We build robot arms and rent them to machine shops, where they are run hard, bumped, and seldom looked after.
We need a hollow strain wave gear reducer for the arm joints, 3,000 a year.

1. Reduction of 100:1 nominal. Any exact ratio from 95 to 105 will do, as our controller can be set to it.
2. Output torque of 48 N m rated, 110 N m at start and stop, and 184 N m momentarily in a collision.
3. Input speed of 5,600 rpm peak and 3,500 rpm average.
4. The unit alone carries the next arm link, with a tilting moment of 129 N m. There is no room for another bearing.
5. Backlash of 20 seconds of arc at most, which is 0.1 mm at 1 m reach.
6. The arm housing has a 110 H7 bore and takes twelve M4 screws on a 103 mm circle.
7. The link has an 85 H7 recess, 1 mm deep, and twelve M4 screws on a 76 mm circle. It overhangs the housing and must not rub.
8. The motor shaft is hollow, 25 mm outside, with four M4 screws on a 32 mm circle. It has its own bearings, which also take thrust. Our cables run through it.
9. At most 28 mm long over everything that stands out, and at most 1.0 kg.
10. Workshop dust and coolant mist. Our housing and link bring face seals and a shaft seal. The unit must keep grease in and dirt out everywhere else.
11. Fitters swap units on site, so a unit must stay together when our screws are out. Our workshop then strips it to renew grease and worn parts, so it must come apart undamaged.
12. Our housing and link faces are not machined yet. Tell us what else the unit needs there.

---

**What the loads come to**

The worst torque is 184 N m and the worst tilting moment 129 N m. At 3,500 rpm the thin gear is bent twice a turn, 420,000 times an hour, so it must be designed for endless life. Heights below are from the housing's mounting face.

**Keeping the middle open**

1. *The thin gear is a hat with its brim turned outward.* The alternative is a cup, whose floor is screwed down inside the teeth, around the shaft. On a 45 mm circle its screws would have to hold 184/0.0225 = 8.2 kN by friction. At a coefficient of 0.12 that takes 68 kN of clamping, which is all that twelve M4 screws give at 5.6 kN each. The brim lies on the 103 mm circle, where 3.6 kN is enough, and the arm's own screws clamp it.

2. *The teeth sit on a circle of about 63 mm.* Stress in the sleeve falls with the square of its radius, so the gear is made large. The spigot and O-ring of the rigid gear must still fit inside the 76 mm screw circle.

3. *200 teeth run in 202, module 0.3.* One cam turn moves the output two teeth, so the ratio is 202/2 = 101 with the housing fixed. The output peaks at 5,600/101 = 55 rpm. The motor must give 48/101 = 0.48 N m at rated load and 1.8 N m in a collision, plus losses.

**Carrying the link in 10 mm of height**

4. *One row of crossed rollers.* The brim and the lip seal leave 10.3 mm for the bearing. Two rows of 5 mm balls with 1 mm lands need 13 mm. The extra 2.7 mm of ring, at about 45 g per mm, adds 0.12 kg and breaks the mass limit. Instead, 44 rollers of 5 x 4.8 mm stand on an 88 mm circle, tilted 45 degrees alternately. The worst roller takes 129,000/(11 x 44) = 267 N along the axis, or 377 N square to its track. Contact pressure is √(377 x 115,000/(π x 3.7 x 2.5)) = 1.2 GPa over the 3.7 mm of flank that a roller meets, against about 4 GPa that a hardened track bears at rest. The preload adds about 120 N at most, which makes 1.4 GPa.

5. *Both rings are whole, and the rollers enter through a plugged hole.* With a split ring, the arm's screws would set the preload, and every swap on site would change it. A crossed roller is 6.6 mm across its corners, so the hole is 7 mm. The plug's nose carries the missing piece of track. The grooves are ground 0.002 mm tight on the rollers, and roller classes take up the grinding band.

**Bending a gear without breaking it**

6. *The sleeve is 0.4 mm thick and the diaphragm 0.22 mm.* At 184 N m the sleeve sees 184,000/(2π x 30.4² x 0.4) = 79 MPa of shear. The weakest place is the knee where the two meet: 184,000/(2π x 32.5² x 0.224) = 124 MPa. The wave adds bending there, which I estimate at 230 MPa each way, still to be tested. A generous knee, 2.5 mm in radius and polished, keeps that down. The steel is 42CrMo4, tempered before cutting, because a quench would warp the finished hat.

7. *The teeth taper.* So short a sleeve springs into a cone, by 0.25 mm a side at the rear of the teeth and 0.38 mm at the mouth. Straight teeth would bear at the mouth only. These sink 0.17 mm toward it.

8. *The cam springs the rim by 0.32 mm a side.* Two teeth of module 0.3 need 0.30 mm. At the balls the tips then reach 63.79 mm on the long axis, 0.40 mm into the rigid teeth. On the short axis they clear by 0.24 mm.

**Closing the backlash**

9. *Cams come in seven classes, from 0.30 to 0.36 mm.* A change of 0.01 mm moves the play at the flanks by 2 x 0.01 x tan 26.5° = 0.010 mm, or 65 seconds of arc at 31.6 mm radius. One cam size cannot meet 20 seconds with ordinary gear tolerances. Each pair of gears gets the cam that just closes the play, and the thin rim gives by the rest. The price is that gears and cam are replaced as a set. With the largest cam the tips stop (63.9 - 63.15 - 0.72)/2 = 0.015 mm short of the rigid gear's roots, so both diameters need close limits, which the model doesn't give yet.

**Sealing and holding it together**

10. *One lip seal and two O-rings.* The seal, 86 x 96 x 6 mm, closes the gap between the rings. One O-ring lies between the brim and the outer ring, the other under the rigid gear, each squeezed by about a fifth.

11. *Eight screws hold the unit together off the arm.* Four M4 with low heads lie in counterbores in front. Four M3 hold the brim, and their heads stand 3 mm out at the rear, since the 2 mm brim cannot sink them.

**Making, at 3,000 a year**

- Outer and inner rings, 100Cr6: forged blanks, turned, drilled, tracks induction hardened, then ground. The track roots are relieved for the wheel.
- Loading plug, 100Cr6: turned, hardened, and ground in its own ring, with which it stays.
- Flexspline, 42CrMo4: forged and tempered, turned, hobbed, ground and polished.
- Circular spline, 42CrMo4: turned from tempered tube and broached. The teeth run right through, so the tool can pass.
- Cam, C45: turned, with the notches and the oval milled, and the oval then ground.
- Roller spacers, PA6: injection moulded, at 132,000 a year.
- Coating, thin dense chrome, 0.003 mm: on the outside and front of the outer ring, the brim's edge and the rim of the circular spline. All else is masked.
- Bought: rollers, flexible ball bearing with 23 balls, lip seal, O-rings, screws, dowel pin, sealing compound and grease.

The unit has no cables. The arm's own pass through the shaft in the 25 mm bore.

**Assembly**

1. Gauge the rings, choose the roller class, and stand the inner ring in the outer.
2. Feed greased rollers and spacers in turn through the hole, each roller crossed to the last.
3. Fit the plug, line up its slot, and press in the pin. Fill the counterbore over the plug with soft, oil-proof sealing compound, flush with the ring.
4. Press in the lip seal, with grease between its lips to keep rust off the inner ring's edge. Fit the front O-ring, the circular spline and its four screws.
5. Lay in the rear O-ring. Ease the flexspline in from behind, pinched slightly oval, because its tips measure 63.15 mm and the spline's 63.0. Fit its four screws.
6. Press the flexible bearing on the chosen cam. Turn the two into the sleeve from the front, and grease.

Stripping runs backward, except that the lip seal stays in the outer ring, and the inner ring leaves and returns by the rear. The pin stands 1.6 mm out of the ring for gripping. The compound is picked out of the counterbore, and an M3 screw draws the plug. The flexible bearing is stood on four feet that reach up through the cam's notches, and the cam is pressed down out of it.

**Check against the brief**

1. Ratio: met, 101:1.
2. Torque: to be tested. Static stress is low: shear and bending at the knee make √(260² + 3 x 124²) = 337 MPa with the largest cam, and tempered 42CrMo4 yields at about 650 MPa. But fatigue at the knee and tooth jumping at 184 N m are unproven. The largest cam raises the wave by an eighth.
3. Speed: to be tested for heat in the flexible bearing. That bearing's life, which sets how often a unit must be stripped, has yet to be worked out.
4. Tilting moment: met on contact pressure, 1.4 GPa with preload against 4 GPa. Stiffness is to be tested.
5. Backlash: to be tested on every unit.
6. Housing: met, 110 h7, with 4.3 mm holes on 103 mm.
7. Link: met. The 85 h6 pilot stands 2 mm proud, which leaves the link 1 mm clear of the housing. It clears the heads of the housing's screws only with the relief in point 12.
8. Shaft: met, 25 H7 bore and four M4 threads on 32 mm.
9. Length: met, 25 mm over the unit's own screw heads and 27 mm over those of the arm's M4 screws. Mass: met, about 0.9 kg by volume.
10. Sealing: to be tested. The plug's 0.004 mm fit alone would let mist in, so soft sealing compound fills the counterbore over it. Bare steel would rust, so what the mist reaches has 0.003 mm of chrome. That adds 0.006 mm to the 110 and 85 mm pilots, whose h7 and h6 are measured over it.
11. Staying together: missed in part. Only the rim's grip holds the cam and its bearing until the shaft is screwed on, so they need a strap in transit. A stop that holds them both ways with the shaft off has to be worked out, and may use up some of the 1 mm of length still free. Stripping undamaged: met. The flexible bearing's inner race stands at most 0.6 mm past the cam's shoulder, too little to pull it off whole. So four notches, 8 mm wide, cut the shoulder back to bare the race's full 1.5 mm wall. The race grips with 210,000 x 0.04/44 x 1.5/22 = 13 MPa, so 0.12 x 13 x π x 44 x 6.2 = 1.3 kN moves it. Four feet, 6 mm wide, bear on the 1.1 mm between its chamfers with 1,300/(4 x 6 x 1.1) = 49 MPa, and no force crosses the balls. The lip seal stays pressed in until it is worn, as the inner ring, 87 mm across, passes rearward through the outer ring's 89 mm bore.
12. Needed from the arm: four pockets, 6.5 mm wide and 3.5 mm deep, midway between screws on the 103 mm circle. The link's face cut back by 1 mm inside a 64 mm circle, as the thin rim lies only 0.3 mm below it. The link's overhang cut back by 4 mm outside a 94 mm circle, as the heads of the housing's M4 screws stand 4 mm out of the unit's front there. Both faces flat within 0.01 mm. The housing's face seal between 93 and 96 mm across, inside the pockets, and the link's between 64 and 68 mm, inside the counterbores. Link screws that reach at most 9.4 mm past the link's face, through 4.4 mm of flange into 5 mm of full thread. A shaft that holds the cam at its depth.

The model that follows still lacks the cam's stop and the close limits on the tooth tips and roots, which hold up its release.

design.py (build123d, millimetres) builds the pieces and their assembly, and ends with product, the parts list, where each made piece names the folder of its shop programs. Its other words: bodies: what moves as one, the first standing still; joins: how the copies of a body hold; joints: a tree, each at 0 in the pose drawn; flexible: thin and springy; couples: gears, screws, belts and cables; order: each copy with the way it comes from, and how far; show: about six seconds of the product at work; stands: false if it is held, hung or bolted down; mounted: what a wall, door or bench holds; hosted: borne by the machine named in part_of; bends: pressed aside as the other moves; part_of: the larger machine; yearly: how many are made in a year; spec: the ratings, loads, sizes and flows of such a product; aside: pushed off its place meanwhile; tolerances: datums, sizes and fits that matter, by piece.

FILE: design.py
"""Ultra-flat hollow strain wave reducer, size 25, with a crossed roller output bearing."""

from math import acos, cos, degrees, pi, radians, sin, sqrt, tan

from build123d import *


# The rings share one datum: z is the axis, and z = 0 the rear mounting face.
FLANGE_TOP = 2
HOUSING_TOP = 20
FRONT = 22
EDGE, LEAD_IN, SMALL_EDGE, BURR = 0.4, 0.3, 0.2, 0.1
SEAT_CORNER = 0.6  # against quench cracks
DRILL_POINT = 140
STANDING, HANGING = (Align.CENTER, Align.CENTER, Align.MIN), (Align.CENTER, Align.CENTER, Align.MAX)

# Housing: pilot 110 h7, twelve clearance holes for M4 (ISO 273 fine)
HOUSING_D = 110
BOLTS, BOLT_CIRCLE, BOLT_HOLE = 12, 103, 4.3
SCREWS, SCREW_START = 4, 45  # the unit's own screws, each midway between two bolts
REAR_SCREW, REAR_PITCH, REAR_LENGTH, REAR_HOLE = 3, 0.5, 6, 3.2  # ISO 4762 M3x6
REAR_HEAD_D, REAR_HEAD_H, REAR_KEY = 5.5, 3, 2.5
REAR_THREAD, REAR_DRILL = 5, 6.5
REGISTER_D, REGISTER_TOP, REGISTER_FLOOR = 96, 3.2, 3.5  # centres the flexspline; the floor stays clear of its diaphragm
PILOT_PLAY = 0.004  # ground location fits

# Crossed roller bearing
ROLLERS, ROLLER_CIRCLE, ROLLER_Z = 44, 88, 8.3
ROLLER_D, ROLLER_L, ROLLER_EDGE = 5, 4.8, 0.25
PRELOAD = 0.002  # the grooves are ground tight on the rollers; each pair of rings is gauged, and takes the roller class that gives this
VEE = (ROLLER_D - PRELOAD) / sqrt(2)  # from a roller's centre to the apex of its 90 degree groove
RELIEF_W, RELIEF_DEPTH = 0.8, 3.5
RACEWAY_SKIN = 1.2  # hardened by induction so deep, before grinding
INNER_D, OUTER_BORE = ROLLER_CIRCLE - 1, ROLLER_CIRCLE + 1
SPACER_W, SPACER_T = 4.7, 2.8  # too large to turn over in the grooves
SPACER_WEB = 1.1  # pushed together, the train leaves a gap of 3 mm, half a roller's pitch
SPACER_HOLE, SPACER_CORNER, SADDLE_R = 1.5, 0.8, 2.6
SPACER_INSET, SPACER_ROCK = 0.15, 2.5  # how a spacer seats between two rollers on the curved track

# Loading plug: it stops on its head, and is drawn by an M3 screw in it
PLUG_HOLE, PLUG_SEAT, PLUG_END, PLUG_ANGLE = 7, 53.4, 54.7, 285
PLUG_D, PLUG_HEAD_D, PLUG_COUNTERBORE = PLUG_HOLE - PILOT_PLAY, 8.6, 9
PULL_THREAD, PULL_PITCH, PULL_DEPTH = 3, 0.5, 2.9
SLOT_W, SLOT_DEPTH = 0.8, 0.5  # in line with the pin, to clock the plug by

# Its pin, ISO 2338 3 m6 x 14, stands out of the ring: there it clocks the flexspline, and can be gripped and drawn
PIN_D, PIN_L, PIN_AT, PIN_SUNK, PIN_PRESS = 3, 14, 51, 0.4, 0.005
PIN_SEAT, PIN_DRILL, PIN_DRILL_D = 13, 14, 2.8

# Thin rotary shaft seal 86 x 96 x 6, rubber covered. Its lip runs on the inner ring; the outer lip only shields the gap.
SEAL_SHAFT, SEAL_D, SEAL_W = 86, 96, 6
SEAL_SEAT, SEAL_LEAD = 13.8, 0.7
SEAL_POCKETS, SEAL_POCKET_CIRCLE, SEAL_POCKET = 15, 91.6, (1.5, 4, 0.5)
SEAL_FACE_D, SEAL_FACE_BORE, DUST_LIP_D, DUST_LIP_Z = 94.6, 89.6, 86.6, 5
SEAL_WALL, SEAL_GRIP, SEAL_HEEL, LIP_Z, LIP_GRIP, LIP_TOE = 1.4, 0.15, 0.8, 1.4, 0.1, 0.6
CASE_D, CASE_BORE, CASE_TOP, CASE_SHEET = 94.8, 90, 5.3, 0.5
GARTER_CIRCLE, GARTER_D, GARTER_Z = 89.6, 1.2, 1.6

# Face O-rings, squeezed by a fifth
REAR_ORING, REAR_CORD, REAR_GROOVE_BORE, REAR_GROOVE_W, REAR_SQUEEZED = 93.5, 1, 92.5, 1.6, 0.8
FRONT_ORING, FRONT_CORD, FRONT_GROOVE_D, FRONT_SQUEEZED = 68, 0.8, 70.2, 0.65
REAR_GROOVE_FLOOR = REGISTER_TOP + REAR_SQUEEZED
FLOOR_BAND = 0.03  # the floors under both rings are held to this each way of the ground faces

# Inner ring
INNER_REAR, INNER_TOP, INNER_BORE, INNER_MOUTH = 4, 17.6, 65, 1.5
LAND_TOP, SEAL_LAND_FOOT = 12.2, 12.7
SPIGOT_D, SPIGOT_SEAT = 68, 13.5
OUTPUT_SCREW, OUTPUT_PITCH, OUTPUT_THREAD, OUTPUT_DRILL = 4, 0.7, 6.1, 7.2  # 5 of full thread from a bottoming tap; the holes end 2 short of the raceway

# Circular spline: pilot 85 h6, twelve holes for the host's M4 screws (ISO 273 fine)
OUTPUT_D, OUTPUT_CIRCLE, OUTPUT_HOLE = 85, 76, 4.3
COUNTERBORE_D, COUNTERBORE_DEPTH = 7.4, 2.9
HEAD_D, HEAD_H, HEAD_KEY, HEAD_CROWN, FRONT_LENGTH = 7, 2.8, 2.5, 1.2, 6  # DIN 7984 M4x6
SPLINE_REAR = 14

FLEX_TEETH = 200
RING_TEETH = FLEX_TEETH + 2
RATIO = RING_TEETH / (RING_TEETH - FLEX_TEETH)  # 101 with the flexspline held; 100, reversed, with the circular spline held
MODULE, PRESSURE_ANGLE = 0.3, 20
WAVE = 0.32  # at the balls, the cam springs the rim out by this on its long axis, and in on its short one
# The sprung sleeve is a cone, with 0.25 of wave at the rear of the teeth and 0.38 at the mouth. So the teeth taper, and bear over their whole face.
SHIFTS, FLEX_TIP_DS = (4.95, 4.72, 4.38), (63, 63.15, 63)  # at the rear, at the balls and at the mouth; hobbed to 0.015 each way over pins
RING_TIP_D, RING_FLANK_D, RING_ROOT_D = 63, 63.2, 63.9
RING_GAP, RING_FLANK = 0.464, 26.5  # the gap where its flanks begin, and their angle: the envelope of the passing flexspline tooth
RING_TIP_RELIEF = 0.015  # clears the fillet that the hob leaves at the flexspline's roots

# Flexspline
FLEX_BORE, FLEX_TOP = 60.4, 21.7
FLEX_WALL, DIAPHRAGM, FLEX_KNEE = 0.4, 0.22, 2.5  # the wave swings the knee by 230 MPa each way
BAND_FOOT, BAND_REAR, RIM_D = 13.4, 15.4, 62.2
RECESS_D, RECESS_CORNER = 92, 0.6

# Cam: bore 25 H7, four M4 for the host's shaft
CAM_D, CAM_BORE, CAM_TOP = 44, 25, 21.6
CAM_SCREWS, CAM_CIRCLE, CAM_THREAD, CAM_PITCH = 4, 32, 4, 0.7
CAM_SEAT, CAM_REAR, CAM_SHOULDER, CAM_PRESS = 15.4, 14.6, 46.4, 0.04
NOTCHES, NOTCH_START, NOTCH_W, NOTCH_DEPTH, NOTCH_CORNER = 4, 45, 8, 1.6, 1  # through the shoulder, to press the inner race off by its whole wall
OVAL_BAND = 0.005  # the lobes are ground to this each way of their class, and gauged
# Cams are ground in seven classes of wave, 0.30 to 0.36, all of one girth; the one drawn suits gears of the drawn sizes.
# Each pair of gears takes the cam that just closes its backlash, to 10 seconds of arc at most, and stays with it.
WAVE_CLASSES = [round(WAVE + 2 * OVAL_BAND * k, 2) for k in range(-2, 5)]

# Flexible ball bearing 44 x 60.4, as it sits on the cam
BALLS, BALL_D, BALL_CIRCLE = 23, 6, 52.4
BALL_Z = (CAM_TOP + CAM_SEAT) / 2
INNER_RACE_D, OUTER_RACE_BORE = 47, 58
OUTER_RACE_W, GROOVE_R, BALL_PLAY = 6.4, 3.1, 0.02
CAGE_BORE, CAGE_D, CAGE_REAR, CAGE_TOP, CAGE_PLAY = 49.6, 55.2, 14.2, 19.9, 0.1
GREASE_TOP = 21.1

CAM_ANGLE = 82
OUTPUT_ANGLE = CAM_ANGLE / RATIO - 360 / RING_TEETH  # a gap faces a tooth on the cam's long axis
BALL_ANGLE = 1.5
SEAL_ANGLE = 5.5


def polar(radius, angle):
    return radius * cos(radians(angle)), radius * sin(radians(angle))


def half_section(points):
    """A closed outline of (r, z), ready to revolve about z."""
    with BuildSketch(Plane.XZ) as section:
        with BuildLine():
            Polyline(*points, close=True)
        make_face()
    return section.sketch


def oval(d, z):
    """The circle d at height z, as the cam springs it, with its long axis along x."""
    with BuildSketch(Plane.XY.offset(z)) as outline:
        Ellipse(d / 2 + WAVE, d / 2 - WAVE)
    return outline.sketch


def raceway(side, land, z=ROLLER_Z):
    """The V-groove and its root relief, from rear to front. side: 1 in the outer ring, -1 in the inner; land: the radius at which it opens."""
    r = ROLLER_CIRCLE / 2
    half = [(land, VEE - side * (land - r)), (r + side * (VEE - RELIEF_W / 2), RELIEF_W / 2), (r + side * RELIEF_DEPTH, RELIEF_W / 2)]
    return [(x, z - h) for x, h in half] + [(x, z + h) for x, h in half[::-1]]


def through_hole(d, depth, mouth):
    """From z = 0 down, chamfered at both ends."""
    with BuildPart() as hole:
        revolve(half_section([(0, 0), (d / 2 + mouth, 0), (d / 2, -mouth), (d / 2, mouth - depth), (d / 2 + mouth, -depth), (0, -depth)]), Axis.Z)
    return hole.part


def blind_hole(d, depth, drill, drill_depth, mouth=SMALL_EDGE):
    """From z = 0 down: a thread or a pin's seat, then the drilled hole with its point."""
    point = drill / 2 / tan(radians(DRILL_POINT / 2))
    with BuildPart() as hole:
        revolve(half_section([(0, 0), (d / 2 + mouth, 0), (d / 2, -mouth), (d / 2, -depth), (drill / 2, -depth), (drill / 2, -drill_depth), (0, -drill_depth - point)]), Axis.Z)
    return hole.part


def make_outer_ring():
    r, bore, seat, register = HOUSING_D / 2, OUTER_BORE / 2, SEAL_D / 2, REGISTER_D / 2
    bolt_hole = through_hole(BOLT_HOLE, HOUSING_TOP - FLANGE_TOP, BURR)
    screw_hole = blind_hole(REAR_SCREW, REAR_THREAD, REAR_SCREW - REAR_PITCH, REAR_DRILL)
    pin_hole = blind_hole(PIN_D, PIN_SEAT, PIN_DRILL_D, PIN_DRILL)
    with BuildPart() as ring:
        revolve(half_section([
            (r - EDGE, FLANGE_TOP), (register + LEAD_IN, FLANGE_TOP), (register, FLANGE_TOP + LEAD_IN), (register, REGISTER_FLOOR),
            (bore + EDGE, REGISTER_FLOOR), (bore, REGISTER_FLOOR + EDGE), *raceway(1, bore), (bore, SEAL_SEAT), (seat, SEAL_SEAT),
            (seat, HOUSING_TOP - SEAL_LEAD), (seat + EDGE, HOUSING_TOP), (r - EDGE, HOUSING_TOP), (r, HOUSING_TOP - EDGE), (r, FLANGE_TOP + EDGE)]), Axis.Z)
        fillet(ring.edges().sort_by_distance((0, seat, SEAL_SEAT))[0], SEAT_CORNER)
        with BuildSketch(Plane.XY.offset(REGISTER_FLOOR)):  # O-ring groove
            Circle(REAR_GROOVE_BORE / 2 + REAR_GROOVE_W)
            Circle(REAR_GROOVE_BORE / 2, mode=Mode.SUBTRACT)
        extrude(amount=REAR_GROOVE_FLOOR - REGISTER_FLOOR, mode=Mode.SUBTRACT)
        with Locations((0, 0, HOUSING_TOP)), PolarLocations(BOLT_CIRCLE / 2, BOLTS):
            add(bolt_hole, mode=Mode.SUBTRACT)
        with Locations((0, 0, FLANGE_TOP)):
            with PolarLocations(BOLT_CIRCLE / 2, SCREWS, SCREW_START):
                add(screw_hole, rotation=(180, 0, 0), mode=Mode.SUBTRACT)
            with PolarLocations(PIN_AT, 1, PLUG_ANGLE):
                add(pin_hole, rotation=(180, 0, 0), mode=Mode.SUBTRACT)
        with Locations(Plane((*polar(PLUG_SEAT, PLUG_ANGLE), ROLLER_Z), z_dir=(*polar(1, PLUG_ANGLE), 0))):  # loading hole
            Cylinder(PLUG_COUNTERBORE / 2, r - PLUG_SEAT, align=STANDING, mode=Mode.SUBTRACT)
            CounterSinkHole(PLUG_HOLE / 2, PLUG_HOLE / 2 + LEAD_IN, depth=PLUG_SEAT - bore + 1, counter_sink_angle=90)
    return ring.part


def make_loading_plug():
    """It lies along x, with the bearing's axis at the origin. Its nose is a piece of the outer raceway, ground with the ring."""
    bore, r, head = OUTER_BORE / 2, PLUG_D / 2, PLUG_HEAD_D / 2
    outline = half_section([(bore, 0), (bore, r - SMALL_EDGE), (bore + SMALL_EDGE, r), (PLUG_SEAT, r), (PLUG_SEAT, head),
                            (PLUG_END - SMALL_EDGE, head), (PLUG_END, head - SMALL_EDGE), (PLUG_END, 0)])
    groove = half_section(raceway(1, bore - 1, 0))
    with BuildPart() as plug:
        revolve(outline, Axis.X)
        revolve(groove, Axis.Z, mode=Mode.SUBTRACT)
        with Locations((PIN_AT, 0, 0)):
            Hole(PIN_D / 2)
        with Locations(Plane.YZ.offset(PLUG_END)):
            Hole(PULL_THREAD / 2, depth=PULL_DEPTH)
            Box(SLOT_W, 2 * PLUG_HEAD_D, SLOT_DEPTH, align=HANGING, mode=Mode.SUBTRACT)
    return plug.part


def make_inner_ring():
    r, track, bore, seat, groove = INNER_D / 2, SEAL_SHAFT / 2, INNER_BORE / 2, SPIGOT_D / 2, FRONT_GROOVE_D / 2
    floor = INNER_TOP - FRONT_SQUEEZED
    tapped = blind_hole(OUTPUT_SCREW, OUTPUT_THREAD, OUTPUT_SCREW - OUTPUT_PITCH, OUTPUT_DRILL, BURR)
    with BuildPart() as ring:
        revolve(half_section([
            (bore + INNER_MOUTH, INNER_REAR), (r - EDGE, INNER_REAR), (r, INNER_REAR + EDGE), *raceway(-1, r), (r, LAND_TOP), (track, SEAL_LAND_FOOT),
            (track, INNER_TOP - SEAL_LEAD), (track - EDGE, INNER_TOP), (groove, INNER_TOP), (groove, floor), (seat, floor),
            (seat, SPIGOT_SEAT), (bore, SPIGOT_SEAT), (bore, INNER_REAR + INNER_MOUTH)]), Axis.Z)
        fillet(ring.edges().sort_by_distance((0, seat, SPIGOT_SEAT))[0], SEAT_CORNER)
        with Locations((0, 0, INNER_TOP)):
            with PolarLocations(OUTPUT_CIRCLE / 2, BOLTS):
                add(tapped, mode=Mode.SUBTRACT)
            with PolarLocations(OUTPUT_CIRCLE / 2, SCREWS, SCREW_START):
                add(tapped, mode=Mode.SUBTRACT)
    return ring.part


def ring_teeth():
    """The outline of the circular spline's inner teeth, with a gap on +x."""
    flank = [(d, degrees((RING_GAP + (RING_FLANK_D - d) * tan(radians(RING_FLANK)) + 2 * relief) / d))
             for d, relief in ((RING_TIP_D, RING_TIP_RELIEF), (RING_FLANK_D, 0), (RING_ROOT_D, 0))]
    gap = [(d, -a) for d, a in flank] + flank[::-1]
    return [polar(d / 2, k * 360 / RING_TEETH + a) for k in range(RING_TEETH) for d, a in gap]


def make_circular_spline():
    r, spigot = OUTPUT_D / 2, (SPIGOT_D - PILOT_PLAY) / 2
    with BuildPart() as ring:
        revolve(half_section([
            (0, SPLINE_REAR), (spigot - EDGE, SPLINE_REAR), (spigot, SPLINE_REAR + EDGE), (spigot, INNER_TOP), (r - SMALL_EDGE, INNER_TOP),
            (r, INNER_TOP + SMALL_EDGE), (r, FRONT - SMALL_EDGE), (r - SMALL_EDGE, FRONT), (0, FRONT)]), Axis.Z)
        with Locations((0, 0, FRONT)):
            with PolarLocations(OUTPUT_CIRCLE / 2, BOLTS):
                Hole(OUTPUT_HOLE / 2)
            with PolarLocations(OUTPUT_CIRCLE / 2, SCREWS, SCREW_START):
                CounterBoreHole(OUTPUT_HOLE / 2, COUNTERBORE_D / 2, COUNTERBORE_DEPTH)
        with BuildSketch(Plane.XY.offset(SPLINE_REAR)):
            Polygon(*ring_teeth(), align=None)
        extrude(amount=FRONT - SPLINE_REAR, mode=Mode.SUBTRACT)
    return ring.part


def flex_teeth(shift, tip_d):
    """The outline of the flexspline's teeth, with one on +x. On so many teeth the involute is straight within 3 microns; the root fillets are left out"""
    pressure, root_d = radians(PRESSURE_ANGLE), MODULE * (FLEX_TEETH + 2 * shift - 2.5)

    def half_angle(d):
        at_d = acos(MODULE * FLEX_TEETH * cos(pressure) / d)
        return degrees((pi / 2 + 2 * shift * tan(pressure)) / FLEX_TEETH + tan(pressure) - pressure - tan(at_d) + at_d)

    tooth = [(d, side * half_angle(d)) for d, side in ((root_d, -1), (tip_d, -1), (tip_d, 1), (root_d, 1))]
    return [polar(d / 2, k * 360 / FLEX_TEETH + a) for k in range(FLEX_TEETH) for d, a in tooth]


def tooth_band():
    """The teeth sink from the rear to the mouth, and their tips are relieved toward both ends."""
    with BuildPart() as band:
        for z, shift, tip_d in zip((BAND_REAR, BALL_Z, FLEX_TOP), SHIFTS, FLEX_TIP_DS):
            with BuildSketch(Plane.XY.offset(z)):
                Polygon(*flex_teeth(shift, tip_d), align=None)
        loft(ruled=True)
        Hole(FLEX_BORE / 2 + FLEX_WALL)
    return band.part


def make_flexspline():
    """Round, as it is cut: the wave generator is drawn WAVE into it, and in truth springs its rim oval into mesh"""
    r, bore, recess, register = HOUSING_D / 2, FLEX_BORE / 2, RECESS_D / 2, (REGISTER_D - PILOT_PLAY) / 2
    sleeve, rim, floor = bore + FLEX_WALL, RIM_D / 2, REGISTER_TOP - DIAPHRAGM
    hat_section = half_section([
        (bore, floor), (recess, floor), (recess, EDGE), (recess + EDGE, 0), (r - EDGE, 0), (r, EDGE), (r, FLANGE_TOP - SMALL_EDGE),
        (r - SMALL_EDGE, FLANGE_TOP), (register, FLANGE_TOP), (register, REGISTER_TOP - SMALL_EDGE), (register - SMALL_EDGE, REGISTER_TOP),
        (sleeve, REGISTER_TOP), (sleeve, BAND_FOOT), (rim, BAND_REAR), (sleeve + BURR, FLEX_TOP), (bore + LEAD_IN, FLEX_TOP), (bore, FLEX_TOP - LEAD_IN)])
    band = tooth_band()
    with BuildPart() as hat:
        revolve(hat_section, Axis.Z)
        for x, z, radius in ((sleeve, REGISTER_TOP, FLEX_KNEE), (bore, floor, FLEX_KNEE + FLEX_WALL), (recess, floor, RECESS_CORNER)):
            fillet(hat.edges().sort_by_distance((0, x, z))[0], radius)
        with Locations((0, 0, FLANGE_TOP)):
            with PolarLocations(BOLT_CIRCLE / 2, BOLTS):
                Hole(BOLT_HOLE / 2)
            with PolarLocations(BOLT_CIRCLE / 2, SCREWS, SCREW_START):
                Hole(REAR_HOLE / 2)
            with PolarLocations(PIN_AT, 1, PLUG_ANGLE):  # takes the end of the plug's pin
                Hole(REAR_HOLE / 2)
        add(band)
    return hat.part


def make_cam():
    """The long axis lies along x."""
    seat = oval(CAM_D + CAM_PRESS, CAM_SEAT)
    bore = through_hole(CAM_BORE, CAM_TOP - CAM_REAR, EDGE)
    with BuildPart() as cam:
        with BuildSketch(Plane.XY.offset(CAM_REAR)):  # shoulder for the inner race
            Circle(CAM_SHOULDER / 2)
            with PolarLocations(CAM_SHOULDER / 2, NOTCHES, NOTCH_START):
                RectangleRounded(2 * NOTCH_DEPTH, NOTCH_W, NOTCH_CORNER, mode=Mode.SUBTRACT)
        extrude(amount=CAM_SEAT - CAM_REAR)
        extrude(seat, amount=CAM_TOP - CAM_SEAT)
        chamfer(cam.edges().sort_by(Axis.Z)[-1], LEAD_IN)
        with Locations((0, 0, CAM_TOP)):
            add(bore, mode=Mode.SUBTRACT)
            with PolarLocations(CAM_CIRCLE / 2, CAM_SCREWS):
                CounterSinkHole(CAM_THREAD / 2, CAM_THREAD / 2 + SMALL_EDGE, counter_sink_angle=90)
    return cam.part


def make_roller_spacer():
    """Two crossed saddles, back to back along z, with a grease hole between them."""
    with BuildPart() as spacer:
        with BuildSketch():
            RectangleRounded(SPACER_W, SPACER_W, SPACER_CORNER)
            Circle(SPACER_HOLE / 2, mode=Mode.SUBTRACT)
        extrude(amount=SPACER_T / 2, both=True)
        for side, turn in ((1, (90, 0, 0)), (-1, (0, 90, 0))):
            with Locations((0, 0, side * (SPACER_WEB / 2 + SADDLE_R))):
                Cylinder(SADDLE_R, 2 * SPACER_W, rotation=turn, mode=Mode.SUBTRACT)
    return spacer.part


def make_roller():
    with BuildPart() as roller:
        Cylinder(ROLLER_D / 2, ROLLER_L)
        chamfer(roller.edges().filter_by(GeomType.CIRCLE), ROLLER_EDGE)
    return roller.part


def make_race(bore, outside, width, side):
    """A race of the flexible bearing, which is bought round and sprung oval by the cam. side: -1 the inner, 1 the outer."""
    stretch = 4 * WAVE / (bore + outside)
    with BuildPart() as race:
        with BuildSketch(Plane.XZ) as section:
            with Locations(((bore + outside) / 4, 0)):
                Rectangle((outside - bore) / 2, width)
            chamfer(section.vertices(), SMALL_EDGE)
            with Locations((BALL_CIRCLE / 2 + side * ((BALL_D + BALL_PLAY) / 2 - GROOVE_R), 0)):
                Circle(GROOVE_R, mode=Mode.SUBTRACT)
        revolve(axis=Axis.Z)
        scale(by=(1 + stretch, 1 - stretch, 1))
    return race.part


def ball_places():
    """Ball centres on the oval track, in the cam's frame."""
    angles = [BALL_ANGLE - CAM_ANGLE + k * 360 / BALLS for k in range(BALLS)]
    return [(*polar(BALL_CIRCLE / 2 + WAVE * cos(radians(2 * a)), a), BALL_Z) for a in angles]


def make_ball():
    with BuildPart() as ball:
        Sphere(BALL_D / 2)
    return ball.part


def make_ball_cage():
    """A crown that snaps over the balls from behind."""
    with BuildPart() as cage:
        with BuildSketch(Plane.XY.offset(CAGE_REAR)):
            Circle(CAGE_D / 2)
            Circle(CAGE_BORE / 2, mode=Mode.SUBTRACT)
        extrude(amount=CAGE_TOP - CAGE_REAR)
        with Locations((0, 0, BALL_Z)), PolarLocations(BALL_CIRCLE / 2, BALLS, BALL_ANGLE - CAM_ANGLE):
            Cylinder(BALL_D / 2 + CAGE_PLAY, BALL_D, rotation=(0, 90, 0), mode=Mode.SUBTRACT)
    return cage.part


def make_grease():
    """The pack in the mouth of the flexible bearing, which leaves only the crowns of the balls bare."""
    outside, inside = oval(OUTER_RACE_BORE - 2 * BALL_PLAY, CAGE_TOP), oval(INNER_RACE_D + 2 * BALL_PLAY, CAGE_TOP)
    with BuildPart() as grease:
        extrude(outside, amount=GREASE_TOP - CAGE_TOP)
        extrude(inside, amount=GREASE_TOP - CAGE_TOP, mode=Mode.SUBTRACT)
        with Locations(*ball_places()):
            Sphere(BALL_D / 2, mode=Mode.SUBTRACT)
    return grease.part


def make_seal_case():
    """The steel angle inside the seal's rubber"""
    r, bore, under = CASE_D / 2, CASE_BORE / 2, CASE_TOP - CASE_SHEET
    with BuildPart() as case:
        revolve(half_section([(r, 0), (r, CASE_TOP - LEAD_IN), (r - LEAD_IN, CASE_TOP), (bore, CASE_TOP), (bore, under), (r - CASE_SHEET, under), (r - CASE_SHEET, 0)]), Axis.Z)
    return case.part


def make_lip_seal():
    shaft, r, dust, face = SEAL_SHAFT / 2, SEAL_D / 2, DUST_LIP_D / 2, SEAL_FACE_BORE / 2
    roof, neck, back = SEAL_W - SEAL_WALL, face - SEAL_HEEL, CASE_BORE / 2
    skin = [(r - SEAL_WALL, 0), (r - EDGE, 0), (r + SEAL_GRIP, SEAL_HEEL), (r + SEAL_GRIP, SEAL_W - EDGE), (SEAL_FACE_D / 2, SEAL_W), (face, SEAL_W)]
    dust_lip = [(face - EDGE, SEAL_W - EDGE), (dust, DUST_LIP_Z + LEAD_IN), (dust, DUST_LIP_Z), (neck, roof)]
    main_lip = [(neck, SEAL_W / 2), (shaft - LIP_GRIP, LIP_Z), (shaft + LIP_TOE, LIP_TOE), (back, LIP_TOE), (back, roof), (r - SEAL_WALL, roof)]
    case = make_seal_case()
    with BuildPart() as seal:
        revolve(half_section(skin + dust_lip + main_lip), Axis.Z)
        add(case, mode=Mode.SUBTRACT)
        with Locations((0, 0, GARTER_Z)):
            Torus(GARTER_CIRCLE / 2, GARTER_D / 2, mode=Mode.SUBTRACT)
        with Locations((0, 0, SEAL_W)), PolarLocations(SEAL_POCKET_CIRCLE / 2, SEAL_POCKETS):
            Box(*SEAL_POCKET, align=HANGING, mode=Mode.SUBTRACT)
    return seal.part


def make_round_ring(circle, cord):
    """An O-ring, or the seal's garter spring."""
    with BuildPart() as ring:
        Torus(circle / 2, cord / 2)
    return ring.part


def make_cap_screw(d, length, head_d, head_h, key, crown):
    socket = 0.6 * head_h
    with BuildPart() as screw:
        Cylinder(head_d / 2, head_h, align=STANDING)
        fillet(screw.edges().sort_by(Axis.Z)[-1], crown)
        Cylinder(d / 2, length, align=HANGING)
        chamfer(screw.edges().sort_by(Axis.Z)[0], 0.12 * d)
        with BuildSketch(Plane.XY.offset(head_h)):
            RegularPolygon(key / 2, 6, major_radius=False)
        extrude(amount=-socket, mode=Mode.SUBTRACT)
        with Locations((0, 0, head_h)):  # the socket's mouth
            Cone(0, 0.62 * key, 0.4 * key, align=HANGING, mode=Mode.SUBTRACT)
        with Locations((0, 0, head_h - socket)):  # and its floor
            Cone(0, 0.4 * key, 0.2 * key, align=HANGING, mode=Mode.SUBTRACT)
    return screw.part


def make_plug_pin():
    with BuildPart() as pin:
        Cylinder((PIN_D + PIN_PRESS) / 2, PIN_L, align=STANDING)
        chamfer(pin.edges().filter_by(GeomType.CIRCLE), LEAD_IN)
    return pin.part


# The unit stands on its rim, with its front toward -y.
CENTRE = [0, 0, HOUSING_D / 2]
FORWARD, BACKWARD = [0, -1, 0], [0, 1, 0]
HOUSING = Pos(0, FRONT / 2, HOUSING_D / 2) * Rot(90, 0, 0)
OUTPUT, INPUT, PLUG = (HOUSING * Rot(0, 0, angle) for angle in (OUTPUT_ANGLE, CAM_ANGLE, PLUG_ANGLE))
SEAL = HOUSING * Pos(0, 0, SEAL_SEAT) * Rot(0, 0, SEAL_ANGLE)
ROLLER_STEP = 360 / ROLLERS


def across_face(length, angle):
    x, z = polar(length, angle)
    return [x, 0, z]


def on_track(steps):
    """A place on the roller circle, so many rollers on from the loading hole."""
    return PLUG * Rot(0, 0, steps * ROLLER_STEP) * Pos(ROLLER_CIRCLE / 2, 0, ROLLER_Z)


def copies(name, count):
    return [f"{name}-{k + 1}" for k in range(count)]


def loaded(copy, steps):
    """In through the loading hole, then round the groove to its place."""
    turn = {"turn": {"at": CENTRE, "axis": FORWARD, "angle": -steps * ROLLER_STEP}} if steps else {}
    return {"put": [copy], **turn, "from": across_face(1, PLUG_ANGLE), "travel": 20}


def cam_turns(turns):
    """The balls orbit at a little under half the cam's speed, and the rollers at half the output's."""
    return {"input": 360 * turns, "balls": 180 * turns * (1 - BALL_D / BALL_CIRCLE), "rollers": 180 * turns / RATIO}


def raceway_limits(side):
    """Both flanks of a V-groove, gauged at their middles. The roller classes take up this band."""
    return [{"at": [ROLLER_CIRCLE / 2 + side * VEE / 2, 0, ROLLER_Z + way * VEE / 2], "size": [-0.005, 0.005], "position": 0.005, "ra": 0.2} for way in (-1, 1)]


SPIGOT_MIDDLE, REGISTER_MIDDLE = (SPLINE_REAR + INNER_TOP) / 2, (FLANGE_TOP + REGISTER_TOP) / 2
BEARING_NAME = "flexible ball bearing 44 x 60.4 x 6.4, 23 balls, nylon cage, greased"
SEAL_NAME = f"rotary shaft seal TC {SEAL_SHAFT} x {SEAL_D} x {SEAL_W} NBR"
BALL_SET = ["Ball cage-1", "Grease-1", *copies("Ball", BALLS)]
FRONT_SCREWS, REAR_SCREWS = copies("Front screw, thread lock", SCREWS), copies("Rear screw, thread lock", SCREWS)

product = {
    "name": "Strain wave reducer -100",
    "yearly": 3000,
    "pieces": {
        "Outer ring": {"folder": "outer_ring", "material": "bearing steel 100Cr6", "finish": "steel"},
        "Loading plug": {"folder": "loading_plug", "material": "bearing steel 100Cr6", "finish": "steel"},
        "Inner ring": {"folder": "inner_ring", "material": "bearing steel 100Cr6", "finish": "steel"},
        "Circular spline": {"folder": "circular_spline", "material": "alloy steel 42CrMo4", "finish": "steel"},
        "Flexspline": {"folder": "flexspline", "material": "alloy steel 42CrMo4", "finish": "steel", "flexible": True},
        "Wave generator cam": {"folder": "cam", "material": "steel C45", "finish": "steel"},
        "Roller spacer": {"folder": "roller_spacer", "material": "PA6", "finish": "black plastic"},
        "Roller": {"bought": "cylindrical bearing roller 5 x 4.8 G2, 62 HRC, in classes of 0.002 from -0.010 to +0.010", "material": "bearing steel 100Cr6", "finish": "steel"},
        "Plug pin": {"bought": f"ISO2338 {PIN_D}x{PIN_L}"},
        "Lip seal": {"bought": SEAL_NAME, "material": "rubber NBR", "finish": "black rubber"},
        "Seal case": {"bought": SEAL_NAME, "material": "steel DC01", "finish": "steel"},
        "Seal spring": {"bought": SEAL_NAME, "material": "spring steel", "finish": "steel", "grams": 1},
        "Rear O-ring": {"bought": f"ORING {REAR_ORING}x{REAR_CORD}", "material": "rubber NBR"},
        "Front O-ring": {"bought": f"ORING {FRONT_ORING}x{FRONT_CORD}", "material": "rubber NBR"},
        "Front screw, thread lock": {"bought": "DIN 7984 M4x6 low head socket cap screw, nickel plated", "material": "bolt steel 23MnB4", "finish": "chrome",
                                     "threads": [{"male": True, "d": OUTPUT_SCREW, "pitch": OUTPUT_PITCH, "from": [0, 0, 0], "to": [0, 0, -FRONT_LENGTH]}]},
        "Rear screw, thread lock": {"bought": f"ISO4762 M{REAR_SCREW}x{REAR_LENGTH}"},
        "Inner race": {"bought": BEARING_NAME, "material": "bearing steel 100Cr6", "finish": "steel"},
        "Outer race": {"bought": BEARING_NAME, "material": "bearing steel 100Cr6", "finish": "steel"},
        "Ball": {"bought": BEARING_NAME, "material": "bearing steel 100Cr6", "finish": "chrome"},
        "Ball cage": {"bought": BEARING_NAME, "material": "PA6", "finish": "#e8e0c0 plastic"},
        "Grease": {"bought": BEARING_NAME, "material": "lithium soap grease", "finish": "#f0e92e plastic", "grams": 1},  # packed in at assembly, and on teeth and rollers too
    },
    "bodies": {
        "housing": ["Outer ring-1", "Flexspline-1", "Outer race-1"],  # the race stays with the flexspline, but its oval travels with the cam
        "output": ["Inner ring-1", "Circular spline-1", "Front O-ring-1", *FRONT_SCREWS],
        "roller set": [*copies("Roller", ROLLERS), *copies("Roller spacer", ROLLERS)],
        "wave generator": ["Wave generator cam-1", "Inner race-1"],
        "ball set": BALL_SET,
    },
    "joins": [
        ["Plug pin-1", "Outer ring-1", "press"],  # a dowel's light drive fit, in a hole that is finished through ring and plug together
        ["Plug pin-1", "Loading plug-1", "press"],
        ["Lip seal-1", "Outer ring-1", "press"],
        ["Inner race-1", "Wave generator cam-1", "press"],
    ],
    "joints": [
        {"name": "input", "type": "hinge", "on": "housing", "moves": "wave generator", "at": CENTRE, "axis": FORWARD, "hosted": True},  # on the host's motor shaft
        {"name": "output", "type": "hinge", "on": "housing", "moves": "output", "at": CENTRE, "axis": FORWARD},
        {"name": "rollers", "type": "hinge", "on": "housing", "moves": "roller set", "at": CENTRE, "axis": FORWARD},  # each roller also spins
        {"name": "balls", "type": "hinge", "on": "housing", "moves": "ball set", "at": CENTRE, "axis": FORWARD},  # each ball also spins, and follows the oval
    ],
    # These two never touch: the cam drives through its bearing and the flexspline's rim, which it springs into the circular spline
    "couples": [{"follows": "output", "drive": "input", "ratio": 1 / RATIO, "between": ["Circular spline-1", "Wave generator cam-1"]}],
    "bends": [["Flexspline-1", "Outer race-1"], ["Flexspline-1", "Circular spline-1"]],
    "order": [
        {"put": ["Outer ring-1"]},
        {"put": ["Inner ring-1"], "from": FORWARD, "travel": 25},
        *[step for k in range(ROLLERS - 1, 0, -1) for step in (loaded(f"Roller-{k + 1}", k), loaded(f"Roller spacer-{k}", k - 0.5))],
        loaded(f"Roller spacer-{ROLLERS}", -0.5),
        {**loaded("Roller-1", 0),  # the train closes up to let the last roller in
         "aside": {"Roller spacer-1": across_face(0.8, PLUG_ANGLE + 90), f"Roller spacer-{ROLLERS}": across_face(0.8, PLUG_ANGLE - 90)}},
        {"put": ["Loading plug-1"], "from": across_face(1, PLUG_ANGLE), "travel": 15},
        {"put": ["Plug pin-1"], "from": BACKWARD, "travel": 18},  # sealing compound then fills the counterbore over the plug
        {"put": ["Lip seal-1", "Seal case-1", "Seal spring-1"], "from": FORWARD, "travel": 10},
        {"put": ["Front O-ring-1"], "from": FORWARD, "travel": 10},
        {"put": ["Circular spline-1"], "from": FORWARD, "travel": 12},
        {"put": FRONT_SCREWS, "from": FORWARD, "travel": 12},
        {"put": ["Rear O-ring-1"], "from": BACKWARD, "travel": 5},
        {"put": ["Flexspline-1"], "from": BACKWARD, "travel": 25},
        {"put": REAR_SCREWS, "from": BACKWARD, "travel": 12},
        {"group": "wave generator", "steps": [
            {"put": ["Wave generator cam-1"]},
            {"put": ["Inner race-1", "Outer race-1", *BALL_SET], "from": FORWARD, "travel": 10},
        ]},
        {"put": ["@wave generator"], "from": FORWARD, "travel": 12},  # turned as it goes in; the host's shaft then holds it at its depth
    ],
    "show": [{"move": cam_turns(2), "seconds": 2.5, "steady": True}, {"move": cam_turns(52), "seconds": 4}],
    "stands": False,
    "mounted": ["Outer ring-1", "Flexspline-1"],
    "part_of": "robot joint",
    "tolerances": {  # each gear is centred on the raceways through one ground pilot; sizes hold over the chrome
        "Outer ring": {"general": "ISO 2768-mK", "datums": [[*polar(BOLT_CIRCLE / 2, 15), FLANGE_TOP], [HOUSING_D / 2, 0, ROLLER_Z]], "features": [
            {"at": [HOUSING_D / 2, 0, ROLLER_Z], "size": "h7"},
            {"at": [REGISTER_D / 2, 0, REGISTER_TOP], "size": "H5", "position": 0.01},
            {"at": [*polar((REAR_ORING + REAR_CORD) / 2, 15), REAR_GROOVE_FLOOR], "place": FLOOR_BAND},
            {"at": [SEAL_D / 2, 0, SEAL_SEAT + SEAL_W / 2], "size": "H8"},
            {"at": [*polar(PIN_AT - PIN_D, PLUG_ANGLE), ROLLER_Z + PLUG_HOLE / 2], "size": "H5"},
            *raceway_limits(1)]},
        "Loading plug": {"general": "ISO 2768-mK", "features": [{"at": [PIN_AT - PIN_D, 0, PLUG_D / 2], "size": "h5"}]},
        "Inner ring": {"general": "ISO 2768-mK", "datums": [[*polar(OUTPUT_CIRCLE / 2, 15), INNER_TOP], [SPIGOT_D / 2, 0, SPIGOT_MIDDLE]], "features": [
            {"at": [SPIGOT_D / 2, 0, SPIGOT_MIDDLE], "size": "H5"},
            {"at": [*polar((FRONT_ORING + FRONT_CORD) / 2, 15), INNER_TOP - FRONT_SQUEEZED], "place": FLOOR_BAND},  # the O-ring's step
            {"at": [*polar(FRONT_GROOVE_D / 2, 15), INNER_TOP - FRONT_SQUEEZED / 2], "size": "H10"},
            {"at": [SEAL_SHAFT / 2, 0, SEAL_SEAT + LIP_Z], "size": "h8", "position": 0.02, "ra": 0.4},
            *raceway_limits(-1)]},
        "Circular spline": {"general": "ISO 2768-mK", "datums": [[*polar(OUTPUT_CIRCLE / 2, 15), INNER_TOP], [(SPIGOT_D - PILOT_PLAY) / 2, 0, SPIGOT_MIDDLE]], "features": [
            {"at": [(SPIGOT_D - PILOT_PLAY) / 2, 0, SPIGOT_MIDDLE], "size": "h5"},
            {"at": [OUTPUT_D / 2, 0, HOUSING_TOP], "size": "h6", "position": 0.01},
            {"at": [*polar(RING_TIP_D / 2, 180 / RING_TEETH), BALL_Z], "size": "H7", "position": 0.005}]},  # the teeth's run-out
        "Flexspline": {"general": "ISO 2768-mK", "datums": [[*polar(BOLT_CIRCLE / 2, 15), FLANGE_TOP], [(REGISTER_D - PILOT_PLAY) / 2, 0, REGISTER_MIDDLE]], "features": [
            {"at": [(REGISTER_D - PILOT_PLAY) / 2, 0, REGISTER_MIDDLE], "size": "h5"},
            {"at": [HOUSING_D / 2, 0, FLANGE_TOP / 2], "size": "h7"},
            {"at": [FLEX_BORE / 2, 0, BALL_Z], "size": "H6", "position": 0.01, "ra": 0.4},
            {"at": [FLEX_BORE / 2 + FLEX_WALL, 0, ROLLER_Z], "size": "js7", "position": 0.02, "ra": 0.4},  # the sleeve's wall
            *[{"at": [OUTPUT_CIRCLE / 2, 0, z], "place": 0.01, "ra": 0.4} for z in (REGISTER_TOP, REGISTER_TOP - DIAPHRAGM)]]},  # the diaphragm; its Ra holds round the knee
        "Wave generator cam": {"general": "ISO 2768-mK", "datums": [[*polar(CAM_CIRCLE / 2, 45), CAM_TOP], [CAM_BORE / 2, 0, BALL_Z]], "features": [
            {"at": [CAM_BORE / 2, 0, BALL_Z], "size": "H7", "ra": 0.8},
            {"at": [(CAM_D + CAM_PRESS) / 2 + WAVE, 0, BALL_Z], "size": [-OVAL_BAND, OVAL_BAND], "position": OVAL_BAND, "ra": 0.4}]},  # in each of WAVE_CLASSES
    },
    "spec": {
        "size": [HOUSING_D, FRONT + REAR_HEAD_H, HOUSING_D],
        "grams": 900,
        "rpm": 5600,
        "mates": [["Outer ring-1", f"PCD {BOLT_CIRCLE}"], ["Circular spline-1", f"PCD {OUTPUT_CIRCLE}"], ["Wave generator cam-1", f"PCD {CAM_CIRCLE}"]],
        "loads": [
            {"joint": "output", "newton_metres": 184},  # momentary; 110 at start and stop, 48 rated
            {"on": "Circular spline-1", "newtons": 3400, "way": BACKWARD, "at": [OUTPUT_CIRCLE / 2, -FRONT / 2, HOUSING_D / 2]},  # the tilting moment of 129 N m
        ],
    },
}

if __name__ == "__main__":
    roller, spacer, ball = make_roller(), make_roller_spacer(), make_ball()
    front_screw = make_cap_screw(OUTPUT_SCREW, FRONT_LENGTH, HEAD_D, HEAD_H, HEAD_KEY, HEAD_CROWN)
    rear_screw = make_cap_screw(REAR_SCREW, REAR_LENGTH, REAR_HEAD_D, REAR_HEAD_H, REAR_KEY, LEAD_IN)
    assembly = Compound(children=[
        HOUSING * make_outer_ring(),  # Outer ring-1
        PLUG * Pos(0, 0, ROLLER_Z) * make_loading_plug(),  # Loading plug-1
        PLUG * Pos(PIN_AT, 0, PIN_SUNK) * make_plug_pin(),  # Plug pin-1
        OUTPUT * make_inner_ring(),  # Inner ring-1
        *[on_track(k) * Rot(0, 45 + 90 * k, 0) * roller for k in range(ROLLERS)],  # Roller
        *[on_track(k + 0.5) * Pos(-SPACER_INSET, 0, 0) * Rot(SPACER_ROCK * (-1) ** k, 45 + 90 * k, 0) * Rot(90, 0, 0) * spacer for k in range(ROLLERS)],  # Roller spacer
        SEAL * make_lip_seal(),  # Lip seal-1
        SEAL * make_seal_case(),  # Seal case-1
        SEAL * Pos(0, 0, GARTER_Z) * make_round_ring(GARTER_CIRCLE, GARTER_D),  # Seal spring-1
        OUTPUT * Pos(0, 0, INNER_TOP - FRONT_SQUEEZED / 2) * make_round_ring(FRONT_ORING + FRONT_CORD, FRONT_CORD),  # Front O-ring-1
        OUTPUT * make_circular_spline(),  # Circular spline-1
        *[OUTPUT * Pos(0, 0, FRONT - COUNTERBORE_DEPTH) * place * front_screw for place in PolarLocations(OUTPUT_CIRCLE / 2, SCREWS, SCREW_START)],  # Front screw, thread lock
        HOUSING * Pos(0, 0, REGISTER_TOP + REAR_SQUEEZED / 2) * make_round_ring(REAR_ORING + REAR_CORD, REAR_CORD),  # Rear O-ring-1
        HOUSING * make_flexspline(),  # Flexspline-1
        *[HOUSING * place * Rot(180, 0, 0) * rear_screw for place in PolarLocations(BOLT_CIRCLE / 2, SCREWS, SCREW_START)],  # Rear screw, thread lock
        INPUT * make_cam(),  # Wave generator cam-1
        INPUT * Pos(0, 0, BALL_Z) * make_race(CAM_D, INNER_RACE_D, CAM_TOP - CAM_SEAT, -1),  # Inner race-1
        INPUT * Pos(0, 0, BALL_Z) * make_race(OUTER_RACE_BORE, FLEX_BORE, OUTER_RACE_W, 1),  # Outer race-1
        *[INPUT * Pos(*place) * ball for place in ball_places()],  # Ball
        INPUT * make_ball_cage(),  # Ball cage-1
        INPUT * make_grease(),  # Grease-1
    ])
